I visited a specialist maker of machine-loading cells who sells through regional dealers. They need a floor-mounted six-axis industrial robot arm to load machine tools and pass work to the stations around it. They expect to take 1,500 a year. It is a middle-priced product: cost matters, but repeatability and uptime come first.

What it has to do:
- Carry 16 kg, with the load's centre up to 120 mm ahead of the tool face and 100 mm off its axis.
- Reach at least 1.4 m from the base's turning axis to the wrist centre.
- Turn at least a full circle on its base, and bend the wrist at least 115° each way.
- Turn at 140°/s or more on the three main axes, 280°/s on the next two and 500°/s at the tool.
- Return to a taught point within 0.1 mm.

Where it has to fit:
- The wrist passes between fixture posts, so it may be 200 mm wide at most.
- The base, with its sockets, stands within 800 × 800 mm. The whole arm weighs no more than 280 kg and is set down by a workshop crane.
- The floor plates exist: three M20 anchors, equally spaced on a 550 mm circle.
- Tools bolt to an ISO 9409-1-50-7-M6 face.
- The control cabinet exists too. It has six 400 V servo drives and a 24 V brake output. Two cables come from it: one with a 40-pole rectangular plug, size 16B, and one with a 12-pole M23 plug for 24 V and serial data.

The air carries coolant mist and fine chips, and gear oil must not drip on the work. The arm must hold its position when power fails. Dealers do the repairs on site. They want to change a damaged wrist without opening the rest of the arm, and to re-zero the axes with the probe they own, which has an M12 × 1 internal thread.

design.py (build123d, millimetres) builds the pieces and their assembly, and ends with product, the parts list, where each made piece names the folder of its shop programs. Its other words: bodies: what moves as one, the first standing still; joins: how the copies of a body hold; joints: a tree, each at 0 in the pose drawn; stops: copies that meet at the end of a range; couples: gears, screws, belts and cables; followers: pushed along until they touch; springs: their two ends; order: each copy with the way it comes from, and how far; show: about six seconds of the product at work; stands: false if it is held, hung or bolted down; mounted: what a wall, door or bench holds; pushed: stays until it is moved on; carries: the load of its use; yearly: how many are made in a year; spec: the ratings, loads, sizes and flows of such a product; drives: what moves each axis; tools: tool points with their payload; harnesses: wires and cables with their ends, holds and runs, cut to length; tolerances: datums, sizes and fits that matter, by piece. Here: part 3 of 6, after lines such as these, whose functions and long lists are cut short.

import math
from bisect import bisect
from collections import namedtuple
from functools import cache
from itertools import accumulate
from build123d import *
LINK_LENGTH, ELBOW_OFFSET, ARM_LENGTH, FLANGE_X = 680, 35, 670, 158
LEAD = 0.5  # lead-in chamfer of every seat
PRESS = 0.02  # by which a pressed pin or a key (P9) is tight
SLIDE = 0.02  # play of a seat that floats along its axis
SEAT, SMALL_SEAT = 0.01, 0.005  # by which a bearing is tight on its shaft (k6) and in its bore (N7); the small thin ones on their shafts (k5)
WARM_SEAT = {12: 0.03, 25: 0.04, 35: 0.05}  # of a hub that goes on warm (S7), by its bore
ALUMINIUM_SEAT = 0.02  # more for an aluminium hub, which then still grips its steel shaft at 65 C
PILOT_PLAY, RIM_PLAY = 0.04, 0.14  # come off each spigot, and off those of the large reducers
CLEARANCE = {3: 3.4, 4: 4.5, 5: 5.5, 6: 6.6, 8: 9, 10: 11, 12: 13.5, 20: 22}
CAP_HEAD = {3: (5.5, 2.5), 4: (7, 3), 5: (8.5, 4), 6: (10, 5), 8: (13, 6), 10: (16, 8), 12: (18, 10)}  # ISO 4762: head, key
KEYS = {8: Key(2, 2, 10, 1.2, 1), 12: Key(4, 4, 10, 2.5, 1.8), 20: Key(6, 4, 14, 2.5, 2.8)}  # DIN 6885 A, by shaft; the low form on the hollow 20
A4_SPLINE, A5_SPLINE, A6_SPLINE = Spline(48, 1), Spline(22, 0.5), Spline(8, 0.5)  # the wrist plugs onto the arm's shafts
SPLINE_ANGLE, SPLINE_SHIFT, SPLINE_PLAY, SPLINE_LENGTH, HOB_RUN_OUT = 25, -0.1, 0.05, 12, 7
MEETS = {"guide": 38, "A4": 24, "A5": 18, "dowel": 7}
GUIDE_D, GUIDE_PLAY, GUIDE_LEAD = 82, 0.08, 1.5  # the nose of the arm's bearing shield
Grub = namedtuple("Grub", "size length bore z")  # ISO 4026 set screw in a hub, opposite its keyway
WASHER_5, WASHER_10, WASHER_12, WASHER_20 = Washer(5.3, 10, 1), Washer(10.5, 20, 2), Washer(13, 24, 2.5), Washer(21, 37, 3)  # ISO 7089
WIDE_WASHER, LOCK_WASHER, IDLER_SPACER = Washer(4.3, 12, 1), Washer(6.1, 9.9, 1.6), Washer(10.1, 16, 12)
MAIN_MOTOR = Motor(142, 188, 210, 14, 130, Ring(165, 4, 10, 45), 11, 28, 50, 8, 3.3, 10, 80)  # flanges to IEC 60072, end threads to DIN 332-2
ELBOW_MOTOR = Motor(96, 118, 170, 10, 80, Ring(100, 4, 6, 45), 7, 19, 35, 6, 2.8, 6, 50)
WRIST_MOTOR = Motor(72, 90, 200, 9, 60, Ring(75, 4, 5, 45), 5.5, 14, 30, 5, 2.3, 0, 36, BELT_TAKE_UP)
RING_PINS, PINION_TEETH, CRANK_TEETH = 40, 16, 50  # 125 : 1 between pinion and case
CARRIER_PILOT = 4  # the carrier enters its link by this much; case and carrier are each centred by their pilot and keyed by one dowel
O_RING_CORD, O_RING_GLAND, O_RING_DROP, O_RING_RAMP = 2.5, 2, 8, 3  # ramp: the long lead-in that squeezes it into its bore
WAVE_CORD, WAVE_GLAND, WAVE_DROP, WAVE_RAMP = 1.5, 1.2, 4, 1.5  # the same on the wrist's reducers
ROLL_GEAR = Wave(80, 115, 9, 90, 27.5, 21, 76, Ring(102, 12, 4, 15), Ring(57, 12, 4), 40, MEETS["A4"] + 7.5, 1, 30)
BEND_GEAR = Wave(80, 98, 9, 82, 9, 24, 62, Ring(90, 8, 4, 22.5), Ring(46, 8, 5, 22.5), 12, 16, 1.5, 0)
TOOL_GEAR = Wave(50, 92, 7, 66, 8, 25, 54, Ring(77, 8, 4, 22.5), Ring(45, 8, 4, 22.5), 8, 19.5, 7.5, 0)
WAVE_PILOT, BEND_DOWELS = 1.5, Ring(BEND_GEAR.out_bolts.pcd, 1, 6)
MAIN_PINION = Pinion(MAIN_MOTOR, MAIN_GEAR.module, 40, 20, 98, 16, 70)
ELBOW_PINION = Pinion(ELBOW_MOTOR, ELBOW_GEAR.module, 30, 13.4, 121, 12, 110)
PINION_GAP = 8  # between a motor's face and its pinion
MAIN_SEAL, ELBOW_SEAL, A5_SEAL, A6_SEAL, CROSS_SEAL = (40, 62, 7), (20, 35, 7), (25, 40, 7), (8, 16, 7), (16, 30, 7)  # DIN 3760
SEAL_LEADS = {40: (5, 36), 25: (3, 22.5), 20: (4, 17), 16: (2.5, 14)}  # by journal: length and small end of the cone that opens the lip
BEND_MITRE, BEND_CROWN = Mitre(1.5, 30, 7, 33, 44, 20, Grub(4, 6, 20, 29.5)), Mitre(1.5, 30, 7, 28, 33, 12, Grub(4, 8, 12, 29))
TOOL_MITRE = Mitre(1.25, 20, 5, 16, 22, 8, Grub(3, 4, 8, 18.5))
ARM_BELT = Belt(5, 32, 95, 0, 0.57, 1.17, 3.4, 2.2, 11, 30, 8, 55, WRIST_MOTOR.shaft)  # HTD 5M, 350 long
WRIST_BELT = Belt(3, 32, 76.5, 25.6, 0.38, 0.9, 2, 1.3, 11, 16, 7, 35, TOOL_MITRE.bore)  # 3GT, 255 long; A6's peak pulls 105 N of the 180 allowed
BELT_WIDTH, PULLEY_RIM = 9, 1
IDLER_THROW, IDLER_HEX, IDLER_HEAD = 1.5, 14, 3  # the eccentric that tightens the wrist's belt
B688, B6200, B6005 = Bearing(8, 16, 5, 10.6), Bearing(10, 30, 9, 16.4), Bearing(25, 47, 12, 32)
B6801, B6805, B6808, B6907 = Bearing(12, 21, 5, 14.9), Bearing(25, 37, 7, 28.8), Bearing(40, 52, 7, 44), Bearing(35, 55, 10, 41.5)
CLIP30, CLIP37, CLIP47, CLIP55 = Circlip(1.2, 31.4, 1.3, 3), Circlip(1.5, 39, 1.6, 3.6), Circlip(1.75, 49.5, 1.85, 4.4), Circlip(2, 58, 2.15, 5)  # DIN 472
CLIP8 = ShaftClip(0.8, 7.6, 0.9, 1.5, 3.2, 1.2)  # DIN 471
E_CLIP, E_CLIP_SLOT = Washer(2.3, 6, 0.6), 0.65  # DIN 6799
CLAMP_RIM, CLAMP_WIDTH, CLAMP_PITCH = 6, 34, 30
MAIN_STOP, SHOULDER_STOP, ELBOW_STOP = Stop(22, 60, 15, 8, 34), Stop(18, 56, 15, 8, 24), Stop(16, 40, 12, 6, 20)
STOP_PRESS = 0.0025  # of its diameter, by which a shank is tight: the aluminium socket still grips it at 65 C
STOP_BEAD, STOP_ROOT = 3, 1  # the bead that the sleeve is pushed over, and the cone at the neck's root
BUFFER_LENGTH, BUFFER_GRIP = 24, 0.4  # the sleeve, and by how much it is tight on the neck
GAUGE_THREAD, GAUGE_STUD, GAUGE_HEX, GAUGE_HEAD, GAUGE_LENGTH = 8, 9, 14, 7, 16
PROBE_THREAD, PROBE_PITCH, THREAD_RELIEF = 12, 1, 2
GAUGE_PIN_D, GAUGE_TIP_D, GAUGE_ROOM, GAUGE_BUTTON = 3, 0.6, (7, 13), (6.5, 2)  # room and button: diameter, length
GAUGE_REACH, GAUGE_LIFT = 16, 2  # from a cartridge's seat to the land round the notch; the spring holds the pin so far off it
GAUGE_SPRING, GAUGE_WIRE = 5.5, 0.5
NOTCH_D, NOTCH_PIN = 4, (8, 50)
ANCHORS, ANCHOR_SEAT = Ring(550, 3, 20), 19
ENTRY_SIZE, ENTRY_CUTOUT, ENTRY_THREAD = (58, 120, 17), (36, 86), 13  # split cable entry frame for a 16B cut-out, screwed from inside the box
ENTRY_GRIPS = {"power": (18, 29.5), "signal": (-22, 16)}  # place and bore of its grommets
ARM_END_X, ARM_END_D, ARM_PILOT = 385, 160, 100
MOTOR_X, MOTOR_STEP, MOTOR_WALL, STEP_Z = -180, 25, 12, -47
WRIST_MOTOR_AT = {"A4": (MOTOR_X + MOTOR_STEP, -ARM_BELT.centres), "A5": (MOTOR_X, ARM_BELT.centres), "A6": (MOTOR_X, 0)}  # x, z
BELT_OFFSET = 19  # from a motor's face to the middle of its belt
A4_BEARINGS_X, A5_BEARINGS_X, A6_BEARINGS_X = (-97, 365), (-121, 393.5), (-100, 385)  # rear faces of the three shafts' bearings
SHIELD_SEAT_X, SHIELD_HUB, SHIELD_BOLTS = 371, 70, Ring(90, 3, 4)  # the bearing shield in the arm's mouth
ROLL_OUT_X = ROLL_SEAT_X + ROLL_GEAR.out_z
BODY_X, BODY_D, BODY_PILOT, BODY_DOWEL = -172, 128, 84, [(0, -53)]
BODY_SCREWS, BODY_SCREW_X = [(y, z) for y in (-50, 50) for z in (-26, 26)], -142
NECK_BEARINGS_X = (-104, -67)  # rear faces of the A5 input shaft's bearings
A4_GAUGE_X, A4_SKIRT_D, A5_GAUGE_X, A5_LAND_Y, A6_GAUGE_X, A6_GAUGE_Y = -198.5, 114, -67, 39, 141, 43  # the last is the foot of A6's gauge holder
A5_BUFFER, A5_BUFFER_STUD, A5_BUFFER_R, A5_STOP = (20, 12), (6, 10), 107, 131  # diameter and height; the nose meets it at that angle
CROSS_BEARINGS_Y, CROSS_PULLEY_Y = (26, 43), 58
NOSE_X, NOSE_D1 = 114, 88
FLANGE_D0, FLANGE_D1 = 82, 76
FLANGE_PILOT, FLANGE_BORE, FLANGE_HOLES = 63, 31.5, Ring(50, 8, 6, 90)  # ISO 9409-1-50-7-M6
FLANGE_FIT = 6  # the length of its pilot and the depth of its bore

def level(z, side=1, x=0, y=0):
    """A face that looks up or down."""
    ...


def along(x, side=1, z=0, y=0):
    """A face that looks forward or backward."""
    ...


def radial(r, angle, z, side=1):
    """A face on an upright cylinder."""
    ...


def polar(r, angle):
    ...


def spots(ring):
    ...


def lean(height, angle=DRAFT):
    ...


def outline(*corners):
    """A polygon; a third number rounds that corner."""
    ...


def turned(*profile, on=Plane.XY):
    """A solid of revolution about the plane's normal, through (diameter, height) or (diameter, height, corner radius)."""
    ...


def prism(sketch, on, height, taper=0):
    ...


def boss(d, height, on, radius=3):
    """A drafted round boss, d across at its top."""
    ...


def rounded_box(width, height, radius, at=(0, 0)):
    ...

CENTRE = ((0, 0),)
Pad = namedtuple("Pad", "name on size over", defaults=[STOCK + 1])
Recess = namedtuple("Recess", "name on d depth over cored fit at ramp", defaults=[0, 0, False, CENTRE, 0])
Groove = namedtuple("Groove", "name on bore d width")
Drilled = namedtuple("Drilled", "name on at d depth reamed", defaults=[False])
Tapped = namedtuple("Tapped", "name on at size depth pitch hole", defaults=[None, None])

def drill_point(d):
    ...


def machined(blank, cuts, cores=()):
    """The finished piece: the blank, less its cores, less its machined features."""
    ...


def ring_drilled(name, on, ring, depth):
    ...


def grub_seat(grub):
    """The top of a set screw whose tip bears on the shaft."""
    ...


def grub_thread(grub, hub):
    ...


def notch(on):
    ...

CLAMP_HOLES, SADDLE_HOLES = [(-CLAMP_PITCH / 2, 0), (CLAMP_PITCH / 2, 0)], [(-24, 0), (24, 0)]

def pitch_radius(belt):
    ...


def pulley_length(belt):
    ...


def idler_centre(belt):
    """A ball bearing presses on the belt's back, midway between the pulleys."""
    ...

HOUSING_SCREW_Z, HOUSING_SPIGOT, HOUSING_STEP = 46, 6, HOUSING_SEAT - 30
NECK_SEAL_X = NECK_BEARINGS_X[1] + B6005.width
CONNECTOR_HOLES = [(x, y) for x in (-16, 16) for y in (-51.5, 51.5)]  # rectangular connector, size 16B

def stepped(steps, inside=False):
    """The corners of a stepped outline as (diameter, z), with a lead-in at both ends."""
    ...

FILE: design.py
def seal_land(d, length, lead_first=False):
    """The steps of a lip seal's journal, with its lead-in at the end that enters the seal."""
    lead, small = SEAL_LEADS[round(d)]
    return [(small, lead, d), (d, length - lead)] if lead_first else [(d, length - lead), (d, lead, small)]


def turned_piece(outside, inside=None):
    corners = stepped(outside)
    return turned(*corners, *(stepped(inside, True)[::-1] if inside else [(0, corners[-1][1]), (0, 0)]))


def keyway(d, z0, z1):
    return KEYS[d].width, d / 2 + KEYS[d].way, z0, z1


def key_floor(d, z):
    """The floor of a keyseat on the +x side of a shaft."""
    return Plane((d / 2 - KEYS[d].seat, 0, z), x_dir=(0, 0, 1), z_dir=(1, 0, 0))


def keyseat(d, z):
    with BuildSketch() as slot:
        SlotOverall(KEYS[d].length, KEYS[d].width - PRESS)
    return prism(slot.sketch, key_floor(d, z), KEYS[d].width)


BACKLASH = 0.06  # modules, off each tooth of a gear


def half_tooth(module, teeth, r, pressure=20, thicker=-BACKLASH):
    """Half the angle of an involute tooth at that radius; it is thicker than half the pitch by so many modules."""
    def involute(angle):
        return math.tan(angle) - angle

    base = module * teeth / 2 * math.cos(math.radians(pressure))
    return (math.pi / 2 + thicker) / teeth + involute(math.radians(pressure)) - involute(math.acos(min(base / r, 1)))


SplineSizes = namedtuple("SplineSizes", "teeth tip root bore neck")  # bore: of the hub


def spline_sizes(spline):
    return SplineSizes(round(spline.d / spline.module) - 2, *(spline.d - k * spline.module for k in (-2 * SPLINE_SHIFT, 4.5 - 2 * SPLINE_SHIFT, 3, 5)))


def spline_corners(spline, hub=False):
    """The outline of the shaft or of the hub's hole; a tooth of the shaft lies on +x."""
    size = spline_sizes(spline)
    pitch = size.teeth * spline.module
    thicker = 2 * lean(SPLINE_SHIFT, SPLINE_ANGLE) - (0 if hub else SPLINE_PLAY / spline.module)
    flank = [(d / 2, math.degrees(half_tooth(spline.module, size.teeth, d / 2, SPLINE_ANGLE, thicker)))
             for d in ((size.bore - 0.1, pitch, spline.d + 0.1) if hub else (size.root, pitch, size.tip + 0.1))]
    return [polar(r, 360 * k / size.teeth + side * half) for k in range(size.teeth) for side in (-1, 1) for r, half in flank[::-side]]


def spline_end(spline, run_out=HOB_RUN_OUT):
    """The steps of a splined shaft end, with the neck that the hob runs out in."""
    return [(spline_sizes(spline).tip, SPLINE_LENGTH), (spline_sizes(spline).neck, run_out)]


# keys: diameter and height of each keyseat; clips: each circlip and the lower edge of its groove; splines: each one and its lower end
Shaft = namedtuple("Shaft", "outside inside keys clips splines", defaults=[None, (), (), ()])


def keyed_shaft(shaft):
    with BuildPart() as piece:
        add(turned_piece(shaft.outside, shaft.inside))
        for d, z in shaft.keys:
            add(keyseat(d, z), mode=Mode.SUBTRACT)
        for clip, z in shaft.clips:
            add(tube(clip.groove, clip.groove + 4, z, z + clip.slot), mode=Mode.SUBTRACT)
        for spline, z in shaft.splines:
            with BuildSketch(level(z)):
                Circle(spline.d)
                Polygon(*spline_corners(spline), align=None, mode=Mode.SUBTRACT)
            extrude(amount=SPLINE_LENGTH, mode=Mode.SUBTRACT)
    return piece.part


# keyways: width, reach from the axis, from and to; spline: in the last step of the bore
Hub = namedtuple("Hub", "outside inside keyways cuts spline", defaults=[(), (), None])


def keyed_hub(hub):
    with BuildPart() as piece:
        add(turned_piece(hub.outside, hub.inside))
        for sizes in hub.keyways:
            add(key_bar(*sizes), mode=Mode.SUBTRACT)
        if hub.spline:
            with BuildSketch():
                Polygon(*spline_corners(hub.spline, True), align=None)
            extrude(amount=stepped(hub.inside)[-1][1], mode=Mode.SUBTRACT)
    return machined(piece.part, hub.cuts) if hub.cuts else piece.part


# The arm's three nested shafts are built on the bench, each on two ball bearings, and go in from the front as one.
# The bearing shield locates them; the rear bearing slides in the arm, which grows 0.3 more than they do when warm, and so does each spline.
# Their first whirling speeds are 26000, 14000 and 7600 rpm; they run at 4400, 4400 and 5125.
FLOAT = 0.5
A4_TUBE_X, A5_TUBE_X, A6_ROD_X = ((rear - tail, front + bearing.width + nose) for (rear, front), bearing, tail, nose in
                                  ((A4_BEARINGS_X, B6907, 16, 18), (A5_BEARINGS_X, B6805, 11, 11), (A6_BEARINGS_X, B6801, 48, 9.5)))


def between_bearings(ends, faces, bearing, d, middle):
    """Three steps along a shaft: up to the rear bearing's shoulder, between the shoulders, and on from the front one's."""
    rear, front = faces[0] + bearing.width, faces[1]
    return [(d, rear - ends[0]), (middle, front - rear), (d, ends[1] - front)]


def warm_bore(bearing):
    """The bore of a hub that shares its shaft's seat with that bearing."""
    return bearing.bore - WARM_SEAT[bearing.bore]


A4_TUBE = Shaft(between_bearings(A4_TUBE_X, A4_BEARINGS_X, B6907, B6907.bore + SEAT, 38), [(30, A4_TUBE_X[1] - A4_TUBE_X[0])])
A5_TUBE = Shaft(between_bearings(A5_TUBE_X, A5_BEARINGS_X, B6805, B6805.bore + SEAT, 28),
                [(B6801.outer + SLIDE, A6_BEARINGS_X[0] + B6801.width + FLOAT - A5_TUBE_X[0]), (18, A6_BEARINGS_X[1] - A6_BEARINGS_X[0] - B6801.width - FLOAT),
                 (B6801.outer - SEAT, B6801.width), (B6801.outer - SEAT, 1, 21.4), (21.4, A5_TUBE_X[1] - A6_BEARINGS_X[1] - B6801.width - 1)])
(ROD_D, ROD_TAIL), (ROD_BAR, ROD_SPAN), (_, ROD_NOSE) = between_bearings(A6_ROD_X, A6_BEARINGS_X, B6801, B6801.bore + SMALL_SEAT, 16)
ROD_COLLAR = (14.5, 0.6)  # bears on an inner ring only
A6_ROD = Shaft([*spline_end(A6_SPLINE), (10, ROD_TAIL - SPLINE_LENGTH - HOB_RUN_OUT - 8), (10, 2, ROD_D), (ROD_D, 6),
                ROD_COLLAR, (ROD_BAR, ROD_SPAN - 2 * ROD_COLLAR[1]), ROD_COLLAR, (ROD_D, ROD_NOSE)], splines=[(A6_SPLINE, 0)])

# A sleeve is pressed onto the front end of each, against its bearing
A4_SLEEVE = Shaft([(41, 4), (spline_sizes(A4_SPLINE).neck, 29), spline_end(A4_SPLINE)[0]], [(warm_bore(B6907), 18), (B6805.outer + SLIDE, 9), (38, 18)], splines=[(A4_SPLINE, 33)])
A5_SLEEVE = Hub([(28.5, 1), (32, 11.5), (28, MEETS["A5"])], [(warm_bore(B6805), 11.5), (spline_sizes(A5_SPLINE).bore, MEETS["A5"] + 1)], spline=A5_SPLINE)
A6_SLEEVE = Hub([(15.8, 22)], [(warm_bore(B6801), 10), (spline_sizes(A6_SPLINE).bore, SPLINE_LENGTH)], spline=A6_SPLINE)
COUPLING_X, COUPLING_GRUB = MOTOR_X + 6, Grub(4, 5, WRIST_MOTOR.shaft, 12)
COUPLING = Hub([(24, 38)], [(WRIST_MOTOR.shaft, 25), (spline_sizes(A6_SPLINE).bore, 13)], [(WRIST_MOTOR.key, WRIST_MOTOR.shaft / 2 + WRIST_MOTOR.key_way, 0, 21)],
               [grub_thread(COUPLING_GRUB, 24)], A6_SPLINE)

SHIELD_LIP, SHIELD_FLANGE, SHIELD_BORE, SHIELD_GRIP = 3, 7.5, 16, 3
SHIELD_X = A4_BEARINGS_X[1] - SHIELD_LIP
SHIELD_SEAT = SHIELD_SEAT_X - SHIELD_X
SHIELD_LENGTH = ARM_END_X - HOUSING_SPIGOT + MEETS["guide"] + 2 * GUIDE_LEAD - SHIELD_X

SHIELD = Hub([(SHIELD_HUB, SHIELD_SEAT), (ARM_PILOT - PILOT_PLAY, SHIELD_FLANGE), (GUIDE_D - GUIDE_PLAY, SHIELD_LENGTH - SHIELD_SEAT - SHIELD_FLANGE - GUIDE_LEAD),
              (GUIDE_D - GUIDE_PLAY, GUIDE_LEAD, GUIDE_D - 2)],
             [(50, SHIELD_LIP), (B6907.outer - SEAT, SHIELD_BORE - LEAD), (B6907.outer - SEAT, LEAD, B6907.outer + 2 * LEAD), (68, SHIELD_LENGTH - SHIELD_LIP - SHIELD_BORE)],
             cuts=[Recess("screw wells", level(SHIELD_SEAT + SHIELD_FLANGE), 7.5, SHIELD_FLANGE - SHIELD_GRIP, at=spots(SHIELD_BOLTS)),
                   ring_drilled("screws", level(SHIELD_SEAT + SHIELD_GRIP), SHIELD_BOLTS, SHIELD_GRIP + 0.5),
                   Groove("circlip groove", level(SHIELD_LIP + B6907.width), B6907.outer, CLIP55.groove, CLIP55.slot)])

# The wrist's own input shafts, by their ends from the wrist centre: the A6 one runs on two bearings in the A5 one, behind a lip seal
A5_INPUT_X, A6_INPUT_X, A6_INPUT_BEARING_X, A5_RUN_OUT = (-257, -23), (-269.5, -7.5), -239, 10
A5_LAND, A6_LAND = (d - 0.05 for d, _, _ in (A5_SEAL, A6_SEAL))  # the lips' tracks, within the seals' h11; a bearing passes over each without touching
A5_INPUT = Shaft([*spline_end(A5_SPLINE, A5_RUN_OUT), (24, NECK_BEARINGS_X[0] - A5_INPUT_X[0] - SPLINE_LENGTH - A5_RUN_OUT - 2), (24, 2, B6005.bore + SEAT), (B6005.bore + SEAT, B6005.width),
                  (28, NECK_BEARINGS_X[1] - NECK_BEARINGS_X[0] - B6005.width), (B6005.bore + SEAT, B6005.width), *seal_land(A5_LAND, -BEND_MITRE.back - NECK_SEAL_X),
                  (BEND_MITRE.bore, A5_INPUT_X[1] + BEND_MITRE.back)],  # the keyed pinion is a push fit, and leaves the bearing seat under it at size
                 [(B688.outer, A6_INPUT_BEARING_X + B688.width - A5_INPUT_X[0]), (12, A5_INPUT_X[1] - A6_INPUT_BEARING_X - 2 * B688.width), (B688.outer - SEAT, B688.width)],
                 [(BEND_MITRE.bore, 8 - BEND_MITRE.back - A5_INPUT_X[0])], splines=[(A5_SPLINE, 0)])
A6_INPUT_LENGTH = A6_INPUT_X[1] - A6_INPUT_X[0]
(INPUT_D, INPUT_TAIL), *INPUT_STEPS = between_bearings(A6_INPUT_X, (A6_INPUT_BEARING_X, A5_INPUT_X[1] - B688.width), B688, B688.bore + SMALL_SEAT, 10)
A6_CLIP_Z = A6_INPUT_LENGTH - 2.1
A6_INPUT = Shaft([*spline_end(A6_SPLINE), (spline_sizes(A6_SPLINE).neck, 2.5, A6_LAND), (A6_LAND, INPUT_TAIL - SPLINE_LENGTH - HOB_RUN_OUT - 2.5 - B688.width),
                  (INPUT_D, B688.width), *INPUT_STEPS],
                 None, [(TOOL_MITRE.bore, A6_INPUT_LENGTH - 9)], [(CLIP8, A6_CLIP_Z)], [(A6_SPLINE, 0)])
CROSS_START, CROSS_END = 10, pulley_length(WRIST_BELT) - 0.3  # short of its pulley, so that the end screw clamps
CROSS_SHAFT = Shaft([(8 + SMALL_SEAT, TOOL_MITRE.back - CROSS_START), (10 + SEAT, CROSS_BEARINGS_Y[0] + B6200.width - TOOL_MITRE.back),
                     *seal_land(CROSS_SEAL[0], CROSS_BEARINGS_Y[1] - CROSS_BEARINGS_Y[0] - B6200.width, True), (10 + SEAT, CROSS_PULLEY_Y - CROSS_BEARINGS_Y[1]), (8 + SMALL_SEAT, CROSS_END)],
                    keys=[(8, 6.5), (8, 54.5)])
CROSS_CUTS = [Tapped("pulley screw", level(stepped(CROSS_SHAFT.outside)[-1][1]), CENTRE, 4, 8.5)]


def make_a4_tube():
    return keyed_shaft(A4_TUBE)


def make_a5_tube():
    return keyed_shaft(A5_TUBE)


def make_a6_rod():
    return keyed_shaft(A6_ROD)


def make_a4_sleeve():
    return keyed_shaft(A4_SLEEVE)


def make_a5_sleeve():
    return keyed_hub(A5_SLEEVE)


def make_a6_sleeve():
    return keyed_hub(A6_SLEEVE)


def make_coupling():
    return keyed_hub(COUPLING)


def make_bearing_shield():
    return keyed_hub(SHIELD)


def make_a5_input_shaft():
    return keyed_shaft(A5_INPUT)


def make_a6_input_shaft():
    return keyed_shaft(A6_INPUT)


@cache
def make_cross_shaft():
    return machined(keyed_shaft(CROSS_SHAFT), CROSS_CUTS)


def pulley_diameter(belt):
    return round(2 * (pitch_radius(belt) - belt.land), 2)


def pulley_outline(belt):
    r = pulley_diameter(belt) / 2
    with BuildSketch() as teeth:
        Circle(r)
        with PolarLocations(r, belt.teeth):
            SlotOverall(2 * belt.groove_depth, belt.groove, mode=Mode.SUBTRACT)
    return teeth.sketch


# Bell-shaped: the coupling runs inside the A5 pulley, and that one's hub inside the A4 pulley. Their rims lie ahead of the belts, the motor pulleys' behind.
A5_PULLEY_X, A4_PULLEY_X = (WRIST_MOTOR_AT[axis][0] + BELT_OFFSET - ARM_BELT.face / 2 for axis in ("A5", "A4"))
PULLEY_HEAD = [(pulley_diameter(ARM_BELT), ARM_BELT.face), (53, 1.5)]
A5_PULLEY_GRUB, A4_PULLEY_GRUB = Grub(4, 4, B6805.bore, 40.2), Grub(5, 5, B6907.bore, 36)
A5_PULLEY = Hub([*PULLEY_HEAD, (35, 30.8), (28, 2.2)], [(26.5, 34.5), (warm_bore(B6805) - ALUMINIUM_SEAT, 11)], cuts=[grub_thread(A5_PULLEY_GRUB, 35)])
# The A4 pulley holds the A5 tube's locating bearing between a shoulder and a circlip. It is steel like that bearing, so the seat stays tight when warm.
A4_PULLEY_SEAT = A5_BEARINGS_X[0] - A4_PULLEY_X
A4_PULLEY = Hub([*PULLEY_HEAD, (47, 30.5), (41, 1.5)],
                [(38, A4_PULLEY_SEAT - 7), (38, 1, B6805.outer - SEAT), (B6805.outer - SEAT, B6805.width + 6), (warm_bore(B6907), 17)],
                cuts=[grub_thread(A4_PULLEY_GRUB, 47), Drilled("way to the A5 set screw", radial(47 / 2, 180, A5_PULLEY_X + A5_PULLEY_GRUB.z - A4_PULLEY_X), CENTRE, 5, 6),
                      Groove("circlip groove", level(A4_PULLEY_SEAT, -1), B6805.outer, CLIP37.groove, CLIP37.slot)])


def shaft_pulley(hub):
    with BuildPart() as pulley:
        add(keyed_hub(hub))
        with BuildSketch():
            with PolarLocations(pulley_diameter(ARM_BELT) / 2, ARM_BELT.teeth):
                SlotOverall(2 * ARM_BELT.groove_depth, ARM_BELT.groove)
        extrude(amount=ARM_BELT.face, mode=Mode.SUBTRACT)
    return pulley.part


def make_a4_pulley():
    return shaft_pulley(A4_PULLEY)


def make_a5_pulley():
    return shaft_pulley(A5_PULLEY)


def spur_outline(module, teeth):
    """A tooth lies on +x."""
    pitch_r = module * teeth / 2
    radii = [pitch_r + module * rise for rise in (-1.25, -0.85, -0.45, 0, 0.5, 1)]
    edges = []
    for k in range(teeth):
        rising, falling, following = ([Vector(polar(r, 360 * (k + step) / teeth + side * math.degrees(half_tooth(module, teeth, r)))) for r in radii]
                                      for step, side in ((0, -1), (0, 1), (1, -1)))
        edges += [Edge.make_spline(rising), Edge.make_line(rising[-1], falling[-1]), Edge.make_spline(falling[::-1]), Edge.make_line(falling[0], following[0])]
    return Face(Wire(edges))


def pinion_hub(pinion):
    """Socket for the motor's shaft, journal for the lip seal, a neck for the hob to run out, and the teeth's blank."""
    motor, socket = pinion.motor, pinion.motor.shaft_length - PINION_GAP
    steps = [(pinion.hub, socket + 8), *seal_land(ELBOW_SEAL[0], 49)] if pinion is ELBOW_PINION else seal_land(pinion.hub, socket + 8)
    neck = pinion.length - pinion.teeth_length - sum(step[1] for step in steps)
    return Hub([*steps, (pinion.shank, neck), (pinion.module * (PINION_TEETH + 2), pinion.teeth_length)],
               [(motor.shaft, socket), (CLEARANCE[motor.end_thread], pinion.length - socket)], [(motor.key, motor.shaft / 2 + motor.key_way, 0, socket - 5)])


def input_pinion(pinion):
    with BuildPart() as piece:
        add(keyed_hub(pinion_hub(pinion)))
        with BuildSketch(level(pinion.length - pinion.teeth_length)):
            Circle(pinion.hub)
            add(spur_outline(pinion.module, PINION_TEETH), mode=Mode.SUBTRACT)
        extrude(amount=pinion.teeth_length, mode=Mode.SUBTRACT)
    return piece.part


@cache
def make_main_pinion():
    return input_pinion(MAIN_PINION)


def make_elbow_pinion():
    return input_pinion(ELBOW_PINION)


ROLL_SKIRT = 6  # reaches back over the reducer and carries the notch of A4
ROLL_FLANGE_X = ROLL_OUT_X - WAVE_PILOT - ROLL_SKIRT
ROLL_FACE = BODY_X - ROLL_FLANGE_X
ROLL_FLANGE = Hub([(A4_SKIRT_D, ROLL_SKIRT + 5), (BODY_D, ROLL_FACE - ROLL_SKIRT - 5), (BODY_PILOT - PILOT_PLAY, 4)],
                  [(ROLL_GEAR.body + 3, ROLL_SKIRT), (ROLL_GEAR.out_d + 2 * LEAD, LEAD, ROLL_GEAR.out_d), (ROLL_GEAR.out_d, WAVE_PILOT - LEAD), (44, BODY_X + 4 - ROLL_OUT_X)],
                  cuts=[notch(along(A4_SKIRT_D / 2, 1, A4_GAUGE_X - ROLL_FLANGE_X))])
ROLL_FLANGE_CUTS = [ring_drilled("output screws", level(ROLL_FACE + 4), ROLL_GEAR.out_bolts, BODY_X + 4.5 - ROLL_OUT_X), Tapped("body screws", level(ROLL_FACE), BODY_SCREWS, 6, 12),
                    Drilled("dowel", level(ROLL_FACE), BODY_DOWEL, 6, 11, True)]


def make_roll_flange():
    return machined(keyed_hub(ROLL_FLANGE), ROLL_FLANGE_CUTS)


NOSE_RING_X, NOSE_LENGTH, NOSE_SCREW_Z = NOSE_X + TOOL_GEAR.flange_t, 15.5, 10.5
NOSE_OUTSIDE = [(TOOL_GEAR.flange - 1, 0), (TOOL_GEAR.flange, LEAD), (TOOL_GEAR.flange, 4), (NOSE_D1, NOSE_LENGTH - LEAD), (NOSE_D1 - 1, NOSE_LENGTH)]
NOSE_INSIDE = [(TOOL_GEAR.body, NOSE_LENGTH)]
A6_GAUGE_FLAT, GAUGE_HOLDER_SCREWS = along(A6_GAUGE_Y, 1, A6_GAUGE_X - NOSE_RING_X), [(-13.5, -7), (-13.5, 7)]
NOSE_CUTS = [Recess("screw wells", level(NOSE_LENGTH), 7.5, NOSE_LENGTH - NOSE_SCREW_Z, at=spots(TOOL_GEAR.case_bolts)),
             ring_drilled("screws", level(NOSE_SCREW_Z), TOOL_GEAR.case_bolts, NOSE_SCREW_Z + 0.5),
             Pad("gauge holder flat", A6_GAUGE_FLAT, (40, 44)),
             Tapped("gauge holder", A6_GAUGE_FLAT, [(y, x) for x, y in GAUGE_HOLDER_SCREWS], 4, 7, hole=8)]


def make_nose_ring():
    return machined(turned(*NOSE_OUTSIDE, *stepped(NOSE_INSIDE, True)[::-1]), NOSE_CUTS)


# A block on the nose ring's flat; it holds the gauge cartridge of A6 over the tool flange's rim
GAUGE_HOLDER_TOP, GAUGE_HOLDER_GRIP = FLANGE_D0 / 2 + GAUGE_REACH - A6_GAUGE_Y, 6
GAUGE_HOLDER_CUTS = [Tapped("A6 gauge seat", level(GAUGE_HOLDER_TOP), CENTRE, GAUGE_THREAD, GAUGE_HOLDER_TOP + 1),
                     Recess("screw wells", level(GAUGE_HOLDER_TOP), 7.5, GAUGE_HOLDER_TOP - GAUGE_HOLDER_GRIP, at=GAUGE_HOLDER_SCREWS),
                     Drilled("screws", level(GAUGE_HOLDER_GRIP), GAUGE_HOLDER_SCREWS, CLEARANCE[4], GAUGE_HOLDER_GRIP + 0.5)]


def make_gauge_holder():
    return machined(prism(rounded_box(28, 26, 3, (-5.5, 0)), Plane.XY, GAUGE_HOLDER_TOP), GAUGE_HOLDER_CUTS)


TOOL_FLANGE_X = NOSE_X + TOOL_GEAR.out_z - WAVE_PILOT
FLANGE_LENGTH, FLANGE_SCREW_Z = FLANGE_X - TOOL_FLANGE_X, 13.5
FLANGE_OUTSIDE = [(FLANGE_D0 - 1, 0), (FLANGE_D0, LEAD), (FLANGE_D0, 8), (FLANGE_D1, FLANGE_LENGTH - FLANGE_FIT), (FLANGE_PILOT, FLANGE_LENGTH - FLANGE_FIT),
                  (FLANGE_PILOT, FLANGE_LENGTH - LEAD), (FLANGE_PILOT - 1, FLANGE_LENGTH)]
FLANGE_INSIDE = [(TOOL_GEAR.out_d, WAVE_PILOT), (24, FLANGE_LENGTH - WAVE_PILOT - FLANGE_FIT), (FLANGE_BORE, FLANGE_FIT)]
FLANGE_CUTS = [Recess("screw wells", level(FLANGE_LENGTH), 7.5, FLANGE_LENGTH - FLANGE_SCREW_Z, at=spots(TOOL_GEAR.out_bolts)),
               ring_drilled("screws", level(FLANGE_SCREW_Z), TOOL_GEAR.out_bolts, FLANGE_SCREW_Z - 1),
               Drilled("pin hole", level(FLANGE_LENGTH), spots(FLANGE_HOLES)[:1], 6, 7, True),
               notch(along(FLANGE_D0 / 2, 1, A6_GAUGE_X - TOOL_FLANGE_X)),
               Tapped("tool screws", level(FLANGE_LENGTH), spots(FLANGE_HOLES)[1:], 6, 10)]


def make_tool_flange():
    return machined(turned(*FLANGE_OUTSIDE, *stepped(FLANGE_INSIDE, True)[::-1]), FLANGE_CUTS)


IDLER_GRIP = IDLER_SPACER.thick + B6200.width
IDLER_SHANK = [(B6200.bore - SLIDE - 2 * LEAD, LEAD), (B6200.bore - SLIDE, 2 * LEAD), (B6200.bore - SLIDE, IDLER_GRIP)]  # short of the seat, so that the head clamps
IDLER_CUTS = [Drilled("screw", level(IDLER_GRIP + IDLER_HEAD), [(IDLER_THROW, 0)], CLEARANCE[4], IDLER_GRIP + IDLER_HEAD)]


def make_idler_eccentric():
    """Turned by its hexagon about its screw, it moves the idler into the belt."""
    with BuildPart() as eccentric:
        add(turned((0, LEAD), *IDLER_SHANK, (0, IDLER_GRIP)))
        add(hexagon(IDLER_HEX, IDLER_GRIP, IDLER_GRIP + IDLER_HEAD))
    return machined(eccentric.part, IDLER_CUTS)


GAUGE_OUTSIDE = [(GAUGE_THREAD, GAUGE_STUD - THREAD_RELIEF), (6.2, THREAD_RELIEF), (GAUGE_HEX + 3, GAUGE_HEAD), (10.5, THREAD_RELIEF), (PROBE_THREAD, GAUGE_LENGTH - GAUGE_HEAD - THREAD_RELIEF)]
GAUGE_INSIDE = [(GAUGE_PIN_D, GAUGE_STUD + GAUGE_LENGTH - GAUGE_ROOM[1]), GAUGE_ROOM]
GAUGE_PIN_LENGTH = GAUGE_REACH - GAUGE_LIFT + GAUGE_LENGTH
GAUGE_STEM = GAUGE_PIN_D - 0.03
GAUGE_PIN = [(GAUGE_TIP_D, 0), (GAUGE_STEM, 1.2), *stepped([(GAUGE_STEM, GAUGE_PIN_LENGTH - GAUGE_BUTTON[1]), GAUGE_BUTTON])[2:]]
GAUGE_CLIP_Z = GAUGE_REACH - GAUGE_LIFT - GAUGE_STUD - E_CLIP.thick
GAUGE_STROKE = round(GAUGE_LIFT + drill_point(NOTCH_D - GAUGE_TIP_D), 2)
GAUGE_SPRING_LENGTH = GAUGE_ROOM[1] - GAUGE_BUTTON[1]


@cache
def make_gauge_cartridge():
    """Guides the gauge pin and takes the mastering probe; its stud points down from z = GAUGE_STUD."""
    with BuildPart() as cartridge:
        add(turned_piece(GAUGE_OUTSIDE, GAUGE_INSIDE))
        add(hexagon(GAUGE_HEX, 0, GAUGE_STUD + GAUGE_LENGTH), mode=Mode.INTERSECT)
    return cartridge.part


@cache
def make_gauge_pin():
    """Its tip lies on z = 0; the spring lifts it until its clip meets the cartridge's stud."""
    with BuildPart() as pin:
        add(turned((0, 0), *GAUGE_PIN, (0, GAUGE_PIN_LENGTH)))
        add(tube(E_CLIP.bore, E_CLIP.outer, GAUGE_CLIP_Z, GAUGE_CLIP_Z + E_CLIP_SLOT), mode=Mode.SUBTRACT)
    return pin.part


@cache
def make_gauge_spring():
    return tube(GAUGE_SPRING - 2 * GAUGE_WIRE, GAUGE_SPRING, 0, GAUGE_SPRING_LENGTH)


NOTCH_PIN_STEPS = [(NOTCH_PIN[0] + PRESS, NOTCH_PIN[1])]


def stop_shank(stop):
    return round(stop.shank * (1 + STOP_PRESS), 3)


def stop_profile(stop):
    top = stop.depth + BUFFER_LENGTH
    return [(stop.shank - 2 * LEAD, 0), (stop_shank(stop), LEAD), (stop_shank(stop), stop.depth), (stop.neck + 2 * STOP_ROOT, stop.depth), (stop.neck, stop.depth + STOP_ROOT),
            (stop.neck, top), (stop.neck + STOP_BEAD, top), (stop.neck + STOP_BEAD, top + LEAD), (stop.neck - 2 * LEAD, top + STOP_BEAD)]


def puller_thread(stop):
    return Tapped("puller", level(stop_profile(stop)[-1][1]), CENTRE, stop.puller, 10)


@cache
def make_notch_pin():
    return machined(turned_piece(NOTCH_PIN_STEPS), [notch(level(NOTCH_PIN[1]))])


def stop_pin(stop):
    """A crash bends its neck; it is then drawn by the thread in its end and renewed."""
    profile = stop_profile(stop)
    return machined(turned((0, 0), *profile, (0, profile[-1][1])), [puller_thread(stop)])


@cache
def make_stop_pin():
    return stop_pin(MAIN_STOP)


@cache
def make_shoulder_stop_pin():
    return stop_pin(SHOULDER_STOP)


@cache
def make_elbow_stop_pin():
    return stop_pin(ELBOW_STOP)


# ================================================================ bought units
def key_bar(width, reach, z0, z1):
    """A key or keyway along +x, out to reach from the axis."""
    return prism(outline((0, -width / 2), (reach, -width / 2), (reach, width / 2), (0, width / 2)), level(z0), z1 - z0)


def tube(bore, outer, z0, z1):
    return turned((bore, z0), (outer, z0), (outer, z1), (bore, z1))


def hexagon(across_flats, z0, z1):
    with BuildSketch() as sketch:
        RegularPolygon(across_flats / 2, 6, major_radius=False)
    return prism(sketch.sketch, level(z0), z1 - z0)


# Angled sockets on a motor's +x side: diameter, the middle of the mouth, the way that the plug comes out
SOCKETS = {
    MAIN_MOTOR: {"power": (26, (110, 22, -118), (0, 1, 0)), "resolver": (22, (95, 20, -184), (0, 1, 0))},
    ELBOW_MOTOR: {"power": (26, (62, 0, -92), (0, 1, 0)), "resolver": (20, (60, 0, -128), (0, 1, 0))},
    WRIST_MOTOR: {"power": (20, (50, 13, -150), (0, 0, 1)), "resolver": (20, (50, -13, -150), (0, 0, 1))},
}


@cache
def make_motor(motor):
    """Case of a servo motor with stator, brake and resolver; its flange lies on z = 0 and its shaft points up."""
    cap = motor.length - (26 if motor is ELBOW_MOTOR else 0)
    with BuildPart() as case:
        for z0, z1, inset in ((0, motor.flange, 0), (motor.flange, 0.6 * cap, 1), (0.6 * cap, 0.82 * cap, 0), (0.82 * cap, cap, 0.6)):
            with BuildSketch(level(-z1)):
                Rectangle(motor.square - 2 * inset, motor.square - 2 * inset)
                Circle(motor.corner / 2, mode=Mode.INTERSECT)
                with Locations(*spots(motor.bolts)):
                    if motor.slot:
                        SlotCenterToCenter(2 * motor.slot, motor.hole, rotation=90, mode=Mode.SUBTRACT)
                    else:
                        Circle(motor.hole / 2, mode=Mode.SUBTRACT)
                if z0:  # the corners are cut back for the screws
                    flats = motor.bolts.pcd - CAP_HEAD[motor.bolts.size][0] - 2 * motor.slot - 1 - inset
                    with PolarLocations(flats / 2 + 20, 4, 45):
                        RectangleRounded(40, 0.24 * motor.square, 0.08 * motor.square, mode=Mode.SUBTRACT)
            extrude(amount=z1 - z0)
        add(turned((0, -cap), (motor.corner - 6, -cap, 0.14 * motor.square), (motor.corner - 6, -cap / 2), (motor.corner + 2, -motor.flange - 2),
                   (motor.corner + 2, 0), (0, 0)), mode=Mode.INTERSECT)
        add(turned((0, 0), (motor.pilot - PILOT_PLAY, 0), (motor.pilot - PILOT_PLAY, 2.5), (motor.pilot - 1, 3), (0, 3)))
        if motor is MAIN_MOTOR:
            add(boss(38, 22, level(-cap, -1), 5))  # cap over the shaft's end, for the release tool
        if motor is ELBOW_MOTOR:
            add(boss(72, motor.length - cap, level(-cap, -1), 6))
        for d, mouth, out in SOCKETS[motor].values():
            knee = Vector(mouth) - Vector(out) * d
            add(boss(d - 1, knee.X - motor.square / 2 + 8, Plane((motor.square / 2 - 3, knee.Y, knee.Z), z_dir=(1, 0, 0))))
            add(turned((0, -1.5 * d), (d, -1.5 * d, 6), (d, 0), (0, 0), on=Plane(mouth, z_dir=out)))
        add(rotor_shape(motor, 0.5, 0.03, 4), mode=Mode.SUBTRACT)
    return case.part


def rotor_shape(motor, gap, play, top):
    """Shaft, magnets, brake disc and resolver rotor."""
    journal, profile = motor.shaft + 2 + 2 * play, []
    for share0, share1, d in ((0.12, 0.56, motor.rotor), (0.69, 0.72, 1.3 * motor.rotor), (0.87, 0.93, 0.6 * motor.rotor)):
        z0, z1 = -share0 * motor.length + 3 * play, -share1 * motor.length - 3 * play
        profile += [(journal, z0), (d + 2 * gap, z0), (d + 2 * gap, z1), (journal, z1)]
    return turned((0, top), (journal, top), *profile[:-1], (0, profile[-1][1]))


@cache
def make_rotor(motor):
    end = motor.shaft_length
    with BuildPart() as rotor:
        add(rotor_shape(motor, 0, 0, 3))
        add(turned((0, 0), (motor.shaft, 0), (motor.shaft, end - 1), (motor.shaft - 2, end), (0, end)))
        add(key_bar(motor.key, motor.shaft / 2 + motor.key_way - 0.3, 10, end - 6))
        if motor.end_thread:
            add(tube(0, motor.end_thread, end - 22, end), mode=Mode.SUBTRACT)
    return rotor.part


def crank_radius(gear):
    return gear.module * (PINION_TEETH + CRANK_TEETH) / 2


def main_races(gear, play):
    """The carrier's outside: two angular-contact bearings, the joint's own, stand out of it."""
    d = gear.carrier + play
    return [point for z in (-0.2 * gear.length, -0.84 * gear.length) for point in ((d, z + 5), (d + 8, z + 1), (d + 8, z - 1), (d, z - 5))]


def case_ring(gear):
    return gear.body - 2 * O_RING_GLAND


@cache
def make_reducer_case(gear):
    """Pin ring of a cycloidal reducer whose output face lies on z = 0."""
    d, ring = gear.body - RIM_PLAY, -gear.seat - O_RING_DROP
    with BuildPart() as case:
        add(turned((gear.carrier + 0.06, -6), *main_races(gear, 0.06), (gear.carrier + 0.06, -gear.length), (d - 4, -gear.length), (d, 3 - gear.length),
                   (d, ring - 1.7), (case_ring(gear), ring - 1.7), (case_ring(gear), ring + 1.7), (d, ring + 1.7), (d, -gear.seat), (gear.flange, -gear.seat),
                   (gear.flange, -gear.flange_top, 2), (d, -gear.flange_top), (d, -6, 1)))
        add(tube(0, gear.carrier + 3, -gear.length / 2 - gear.gear_width, -gear.length / 2 + gear.gear_width), mode=Mode.SUBTRACT)
        with Locations(level(-gear.flange_top)), Locations(*spots(gear.case_bolts)):
            Hole(CLEARANCE[gear.case_bolts.size] / 2, gear.seat - gear.flange_top)
        with Locations(level(-gear.flange_top)), Locations(*spots(gear.case_dowels)):
            Hole(gear.case_dowels.size / 2, gear.seat - gear.flange_top)
    return case.part


@cache
def make_reducer_carrier(gear):
    middle, d = -gear.length / 2, gear.carrier - RIM_PLAY
    with BuildPart() as carrier:
        add(turned((gear.bore, 0), (d - 1, 0), (d, -LEAD), (d, -CARRIER_PILOT - 1), *main_races(gear, -PILOT_PLAY), (d, -gear.length), (gear.bore, -gear.length)))
        with Locations(*spots(gear.out_bolts)):
            Hole(gear.out_bolts.size / 2, 1.8 * gear.out_bolts.size)
        with Locations(*spots(gear.out_dowels)):
            Hole(gear.out_dowels.size / 2, 13)
        room = crank_shape(gear, gear.module * (CRANK_TEETH + 3), 0.06)
        with Locations((0, 0, middle)), PolarLocations(crank_radius(gear), 3):
            add(room, mode=Mode.SUBTRACT)
    return carrier.part


def crank_shape(gear, d, play):
    half, journal, end = gear.gear_width / 2 + 2 * play, 12 * gear.module + play, gear.length / 2 - 2.1 * gear.out_bolts.size + play
    return turned((0, -end), (journal, -end), (journal, -half), (d, -half), (d, half), (journal, half), (journal, end), (0, end))


@cache
def make_crank_gear(gear):
    """One of a reducer's three crank shafts with its spur gear; the lobed discs and their pins stay undrawn."""
    with BuildPart() as crank:
        add(prism(spur_outline(gear.module, CRANK_TEETH), level(-gear.gear_width / 2), gear.gear_width))
        add(crank_shape(gear, 20 * gear.module, 0))
    return crank.part


@cache
def make_o_ring(bore, cord=O_RING_CORD):
    with BuildPart() as ring:
        Torus((bore + cord) / 2, cord / 2)
    return ring.part


def wave_output_profile(wave, play):
    """Outside of output ring and flexspline cup, from the output face down; the crossed rollers stand out as a ridge."""
    d, z = wave.out_d + play, wave.out_z - 10
    return [(d, z + 4), (d + 6, z + 1), (d + 6, z - 1), (d, z - 4), (d, z - 6), (0.86 * wave.out_d + play, z - 6), (0.86 * wave.out_d + play, 3 - wave.depth - play)]


def wave_journal(wave):
    return wave.shaft + (0 if wave.bore else 6)


def wave_ring(wave):
    return wave.body - 2 * WAVE_GLAND


@cache
def make_wave_case(wave):
    """Circular spline and bearing ring of a strain wave unit; its flange seats on z = 0."""
    d, hole = wave.body - PILOT_PLAY, wave_journal(wave) + 0.06
    with BuildPart() as case:
        add(turned((wave.out_d + 0.06, wave.out_z - 2.5), *wave_output_profile(wave, 0.06), (hole, 2.94 - wave.depth), (hole, -wave.depth), (d - 2, -wave.depth),
                   (d, 1 - wave.depth), (d, 0), (wave.flange, 0), (wave.flange, wave.flange_t), (d, wave.flange_t), (d, wave.out_z - 2.5, 0.8)))
        with Locations(level(wave.flange_t)), Locations(*spots(wave.case_bolts)):
            Hole(CLEARANCE[wave.case_bolts.size] / 2, wave.flange_t)
        if not wave.bore:
            add(tube(wave_ring(wave), wave.body, -WAVE_DROP - 1.05, 1.05 - WAVE_DROP), mode=Mode.SUBTRACT)
    return case.part


@cache
def make_wave_output(wave):
    cup, bore, neck = 0.86 * wave.out_d - 3, wave.bore and wave.shaft + 0.06, wave.out_z - 18
    outside = [(d, z + 0.1 * (k > 3)) for k, (d, z) in enumerate(wave_output_profile(wave, -PILOT_PLAY))]
    with BuildPart() as output:
        add(turned((bore, wave.out_z), (wave.out_d - 1, wave.out_z), (wave.out_d - PILOT_PLAY, wave.out_z - LEAD), *outside, (cup, outside[-1][1]), (cup, neck), (bore, neck)))
        with Locations(level(wave.out_z)), Locations(*spots(wave.out_bolts)):
            Hole(wave.out_bolts.size / 2, 11)
        if wave is BEND_GEAR:
            with Locations(level(wave.out_z)), Locations(*spots(BEND_DOWELS)):
                Hole(BEND_DOWELS.size / 2, 11)
    return output.part


def wave_key(wave):
    """Diameter of the input stub, and the height of its key."""
    return wave.shaft, KEYS[wave.shaft].length / 2 + 1 - wave.depth - wave.stub


def make_wave_generator(wave):
    """Cam and input shaft: a keyed stub, or a hollow shaft with a splined hub."""
    cam, z, end, journal = 0.86 * wave.out_d - 3.1, 3.1 - wave.depth, -wave.depth - wave.stub, wave_journal(wave)
    top, shoulder = wave.out_z - (4 if wave.bore else 18.1), -wave.depth - wave.collar
    with BuildPart() as generator:
        add(tube(wave.bore, wave.shaft, end, top))
        add(tube(wave.bore, journal, shoulder, top))
        add(tube(wave.bore, cam, z, z + 9))
        if wave.bore:
            add(tube(wave.bore, wave.shaft + 12, wave.out_z - 25, wave.out_z - 18.1))  # the unit's own input bearing
            add(tube(wave.bore, A4_SPLINE.d + 8, end, shoulder))
            socket = MEETS["A4"] + 1.5
            add([prism(outline(*spline_corners(A4_SPLINE, True)), level(end), socket),
                 turned((0, end), (A4_SPLINE.d + 1, end), (spline_sizes(A4_SPLINE).bore, end + 1.5), (spline_sizes(A4_SPLINE).bore, end + socket), (0, end + socket))], mode=Mode.SUBTRACT)
        else:
            add(keyseat(*wave_key(wave)), mode=Mode.SUBTRACT)
    return generator.part


def grub_hole(grub):
    return grub_seat(grub).location * tube(0, grub.size, -grub.length - 1, 1)


@cache
def make_mitre_gear(mitre):
    """Straight mitre gear: the apex of its cones is the origin, its hub points up, and a tooth lies over the keyway."""
    r = mitre.module * mitre.teeth / 2
    cone = r * math.sqrt(2)

    def on_cone(rise, share):  # radius and height of a point on the back cone, drawn in toward the apex
        return share * (r + rise / math.sqrt(2)), share * (r - rise / math.sqrt(2))

    def tooth(share):
        flank = [(rise, (cone + rise) * half_tooth(mitre.module, 2 * cone / mitre.module, cone + rise)) for rise in (k * mitre.module for k in (-1.6, -0.7, 0, 0.5, 1))]
        return Wire.make_polygon([(on_cone(rise, share)[0], side * half * share, on_cone(rise, share)[1]) for side in (1, -1) for rise, half in flank[::side]])

    toe = 1 - mitre.face / cone
    (r0, z0), (r1, z1), (r2, z2) = on_cone(-1.25 * mitre.module, toe - 0.01), on_cone(-1.25 * mitre.module, 1.01), on_cone(-2.2 * mitre.module, 1.01)
    with BuildPart() as gear:
        add(turned((mitre.bore, z0), (2 * r0, z0), (2 * r1, z1), (2 * r2, z2), (mitre.hub, z2), (mitre.hub, mitre.back), (mitre.bore, mitre.back)))
        one = Solid.make_loft([tooth(toe), tooth(1)], ruled=True)
        with PolarLocations(0, mitre.teeth):
            add(one)
        add([key_bar(*keyway(mitre.bore, 0, mitre.back)), grub_hole(mitre.grub)], mode=Mode.SUBTRACT)
    return gear.part

@cache
def make_belt_pulley(belt, flanges, grub=None):
    """Hub on z = 0, then the teeth; a single flange lies at the hub, so that the belt slides on over the open end."""
    top = pulley_length(belt) - PULLEY_RIM * (flanges == 1)
    key, way = (WRIST_MOTOR.key, WRIST_MOTOR.key_way) if belt is ARM_BELT else (KEYS[belt.bore].width, KEYS[belt.bore].way)
    with BuildPart() as pulley:
        add(tube(0, belt.hub, 0, top))
        add(prism(pulley_outline(belt), level(belt.hub_length), top - belt.hub_length))
        for z in (belt.hub_length, top - PULLEY_RIM)[:flanges]:
            add(tube(0, belt.flange, z, z + PULLEY_RIM))
        Hole(belt.bore / 2)
        add(key_bar(key, belt.bore / 2 + way, 0, top), mode=Mode.SUBTRACT)
        if grub:
            add(grub_hole(grub), mode=Mode.SUBTRACT)
    return pulley.part


def belt_line(belt, rise=0):
    """The pitch line, or one that lies rise outside it: counter-clockwise from the far side of the second pulley."""
    r, second = pitch_radius(belt) + rise, Vector(belt.centres, 0)

    def arc(centre, radius, first, last):
        return Edge.make_three_point_arc(*[centre + Vector(polar(radius, angle)) for angle in (first, (first + last) / 2, last)])

    idler = [arc(Vector(idler_centre(belt)), B6200.outer / 2 + belt.back - rise, belt.dip - 90, -belt.dip - 90)] if belt.dip else []
    arcs = [arc(second, r, 0, 90 + belt.dip), *idler, arc(Vector(), r, 90 - belt.dip, 270), arc(second, r, 270, 360)]
    return [edge for a, b in zip(arcs, arcs[1:]) for edge in (a, Edge.make_line(a @ 1, b @ 0))] + arcs[-1:]


@cache
def make_belt(belt):
    """Endless round two like pulleys, the first on the origin and the second along +x."""
    edges = belt_line(belt)
    run = [0, *accumulate(edge.length for edge in edges)]
    count = round(run[-1] / belt.pitch)

    def point(pitches, depth):
        s = pitches % count * run[-1] / count
        k = bisect(run, s) - 1
        share = (s - run[k]) / edges[k].length
        return edges[k] @ share + Vector(0, 0, depth).cross(edges[k] % share)

    form = [(0.32, 0), (0.27, 0.2), (0.12, 0.37)]
    teeth = [point(k + side * u, belt.land + belt.pitch * depth) for k in range(count) for side in (-1, 1) for u, depth in form[::-side]]
    with BuildPart() as loop:
        with BuildSketch():
            add(Face(Wire(belt_line(belt, belt.back))))
            Polygon(*teeth, align=None, mode=Mode.SUBTRACT)
        extrude(amount=BELT_WIDTH / 2, both=True)
    return loop.part


def raceway(bearing, d):
    """The groove by which the balls locate the inner ring along the shaft; its round section is drawn with straight flanks."""
    return [(d - depth * bearing.width, share * bearing.width) for depth, share in ((0, 0.3), (0.2, 0.4), (0.2, 0.6), (0, 0.7))]


@cache
def make_inner_ring(bearing):
    d, top = bearing.inner_ring, bearing.width
    return turned((bearing.bore, 0), (d, 0), *raceway(bearing, d), (d, top), (bearing.bore, top))


@cache
def make_outer_ring(bearing):
    """With its balls and seals."""
    bore, lip, top = bearing.inner_ring + 0.06, bearing.outer + bearing.bore - bearing.inner_ring, bearing.width
    return turned((bore, 0.3), (lip, 0.3), (lip, 0), (bearing.outer, 0), (bearing.outer, top), (lip, top), (lip, top - 0.3), (bore, top - 0.3), *raceway(bearing, bore)[::-1])


@cache
def make_circlip(clip):
    r = clip.groove / 2
    with BuildPart() as ring:
        with BuildSketch():
            Circle(r)
            with Locations((0, -0.2 * clip.width)):
                Circle(r - 0.8 * clip.width, mode=Mode.SUBTRACT)
            with Locations(*[polar(r - 2.7, -90 + side * 22) for side in (-1, 1)]):
                Circle(2.3)
                Circle(1, mode=Mode.SUBTRACT)
            with Locations((0, -r)):
                Rectangle(0.4 * r, r, mode=Mode.SUBTRACT)
        extrude(amount=clip.thick)
    return ring.part


@cache
def make_shaft_circlip(clip):
    r, x = clip.groove / 2, 1.8 * clip.hole
    with BuildPart() as ring:
        with BuildSketch():
            with Locations((0, 0.2 * clip.width)):
                Circle(r + 0.8 * clip.width)
            Rectangle(2 * (x + clip.hole), r + clip.lug, align=(Align.CENTER, Align.MAX))
            Circle(r + clip.lug, mode=Mode.INTERSECT)
            Circle(r, mode=Mode.SUBTRACT)
            Rectangle(2 * (x - clip.hole), 2 * r + clip.lug, align=(Align.CENTER, Align.MAX), mode=Mode.SUBTRACT)
            with Locations(*[(side * x, -math.sqrt((r + clip.lug - clip.hole) ** 2 - x * x)) for side in (-1, 1)]):
                Circle(clip.hole / 2, mode=Mode.SUBTRACT)
        extrude(amount=clip.thick)
    return ring.part


@cache
def make_washer(washer):
    return tube(washer.bore, washer.outer, 0, washer.thick)


@cache
def make_e_clip():
    with BuildPart() as clip:
        add(make_washer(E_CLIP))
        add(key_bar(0.84 * E_CLIP.bore, E_CLIP.outer, 0, E_CLIP.thick), mode=Mode.SUBTRACT)
    return clip.part


CAP_DEPTH = GAUGE_LENGTH - GAUGE_HEAD + 1


@cache
def make_gauge_cap():
    return turned((PROBE_THREAD, 0), (15, 0), (15, CAP_DEPTH + 1.5, 1), (0, CAP_DEPTH + 1.5), (0, CAP_DEPTH), (PROBE_THREAD, CAP_DEPTH))


@cache
def make_shaft_seal(size):
    d, outer, width = size
    t = min((outer - d) / 7, 2)
    return turned((d + 1.5 * t, 0), (outer - 1, 0), (outer, 0.7), (outer, width - 0.7), (outer - 1, width), (outer - 2.5 * t, width), (outer - 2.5 * t, 2), (d + 2.1 * t, 2),
                  (d + 2.3 * t, width - 0.4), (d + 1.5 * t, width - 0.4), (d, width - 2), (d + 1.4 * t, 2))


@cache
def make_key(size):
    with BuildPart() as key:
        with BuildSketch():
            SlotOverall(size.length, size.width)
        extrude(amount=size.height)
    return key.part


def shank(size, length):
    return [(0, -length), (size - 0.8, -length), (size, 0.4 - length), (size, 0)]


@cache
def make_screw(size, length):
    """ISO 4762."""
    head, key = CAP_HEAD[size]
    with BuildPart() as screw:
        add(turned(*shank(size, length), (head, 0), (head, 0.9 * size), (head - 0.2 * size, size), (0, size)))
        add(hexagon(key, 0.45 * size, size), mode=Mode.SUBTRACT)
    return screw.part


@cache
def make_button_screw(size, length):
    """ISO 7380."""
    head, key, high = {3: (5.7, 2, 1.65), 4: (7.6, 2.5, 2.2), 6: (10.5, 4, 3.3)}[size]
    with BuildPart() as screw:
        add(turned(*shank(size, length), (head, 0), (head, high, 0.8 * high), (0, high)))
        add(hexagon(key, 0.35 * high, high), mode=Mode.SUBTRACT)
    return screw.part


@cache
def make_set_screw(size, length):
    """ISO 4026."""
    with BuildPart() as screw:
        add(turned(*shank(size, length), (0, 0)))
        add(hexagon(size / 2, -0.4 * length, 0), mode=Mode.SUBTRACT)
    return screw.part


@cache
def make_anchor_bolt():
    """M20; its thread lies in the foundation, and it is drawn down to the floor only."""
    with BuildPart() as bolt:
        add(hexagon(30, 0, 12.5))
        add(turned((0, 0), (35, 0), (35, 10.6), (30, 12.5), (0, 12.5)), mode=Mode.INTERSECT)
        add(tube(0, ANCHORS.size, -ANCHOR_SEAT - WASHER_20.thick, 0))
    return bolt.part


SUNK_HEAD = 13.44


@cache
def make_sunk_screw():
    """ISO 10642 M6x12."""
    with BuildPart() as screw:
        add(turned(*shank(6, 12)[:-1], (6, (6 - SUNK_HEAD) / 2), (SUNK_HEAD, 0), (0, 0)))
        add(hexagon(4, -2.5, 0), mode=Mode.SUBTRACT)
    return screw.part


CLINCH_HOLE = 8.7


@cache
def make_clinch_nut():
    return turned((6, -0.9), (CLINCH_HOLE, -0.9), (CLINCH_HOLE, 0), (11, 0), (11, 4), (6, 4))


@cache
def make_dowel(d, length):
    """ISO 2338 m6."""
    return turned((0, 0), (0.8 * d, 0), (d + SEAT, 0.1 * d), (d + SEAT, length - 0.1 * d), (0.8 * d, length), (0, length))


@cache
def make_oil_plug(size):
    with BuildPart() as plug:
        add(turned(*shank(size, 8), (0, 0)))
        add(hexagon(size / 2, -4, 0), mode=Mode.SUBTRACT)
    return plug.part


@cache
def make_buffer(stop):
    bore = stop.neck - BUFFER_GRIP
    return turned((bore + 2 * STOP_ROOT, 0), (stop.sleeve, 0), (stop.sleeve, BUFFER_LENGTH), (bore, BUFFER_LENGTH), (bore, STOP_ROOT))


@cache
def make_stud_buffer():
    d, height = A5_BUFFER
    return turned(*shank(*A5_BUFFER_STUD), (d, 0), (d, height, 2), (0, height))


@cache
def make_cable_entry():
    """Split frame, on z = 0; its slit grommets are drawn as one bore for each bundle."""
    with BuildPart() as frame:
        add(prism(rounded_box(*ENTRY_SIZE[:2], 5), Plane.XY, ENTRY_SIZE[2]))
        with Locations(level(0, -1)), Locations(*CONNECTOR_HOLES):
            Hole(2.5, ENTRY_THREAD)
        for y, bore in ENTRY_GRIPS.values():
            with Locations((0, y)):
                Hole(bore / 2)
    return frame.part


@cache
def make_conduit_clamp(kind):
    """Hinged holder: its foot lies on z = 0, and the conduit runs along y, rising by the tilt."""
    half, d = CLAMP_WIDTH / 2, kind.conduit.d
    outer = d + 2 * CLAMP_RIM
    head = Plane((0, 0, kind.height), x_dir=(1, 0, 0), z_dir=(0, *polar(1, kind.tilt)))
    with BuildPart() as clamp:
        Box(CLAMP_PITCH + 12, CLAMP_WIDTH, kind.height - d / 4, align=(Align.CENTER, Align.CENTER, Align.MIN))
        add(turned((0, -half), (outer, -half), (outer, half), (0, half), on=head))
        mouth = [(d, half - 1.5), (d + 3, half), (d + 12, 2 * half), (0, 2 * half)]
        add(turned(*[(d, -z) for d, z in mouth[::-1]], *mouth, on=head), mode=Mode.SUBTRACT)
        with Locations(level(0, -1)), Locations(*CLAMP_HOLES):
            Hole(3, 11)
    return clamp.part


def bell_body(bell):
    half = bell.width / 2
    return turned((0, -half), (bell.outer, -half, bell.edge), (bell.outer, half, bell.edge), (0, half))


def bell_mouth(bell):
    half = bell.width / 2
    lip = bell.bore / 2 + bell.flare - math.sqrt(bell.flare ** 2 - half ** 2)
    with BuildPart() as mouth:
        with BuildSketch(Plane.XZ):
            with BuildLine():
                ThreePointArc((lip, -half), (bell.bore / 2, 0), (lip, half))
                Polyline((lip, half), (lip + 2 * half, 3 * half), (0, 3 * half), (0, -3 * half), (lip + 2 * half, -3 * half), (lip, -half))
            make_face()
        revolve(axis=Axis.Z)
    return mouth.part
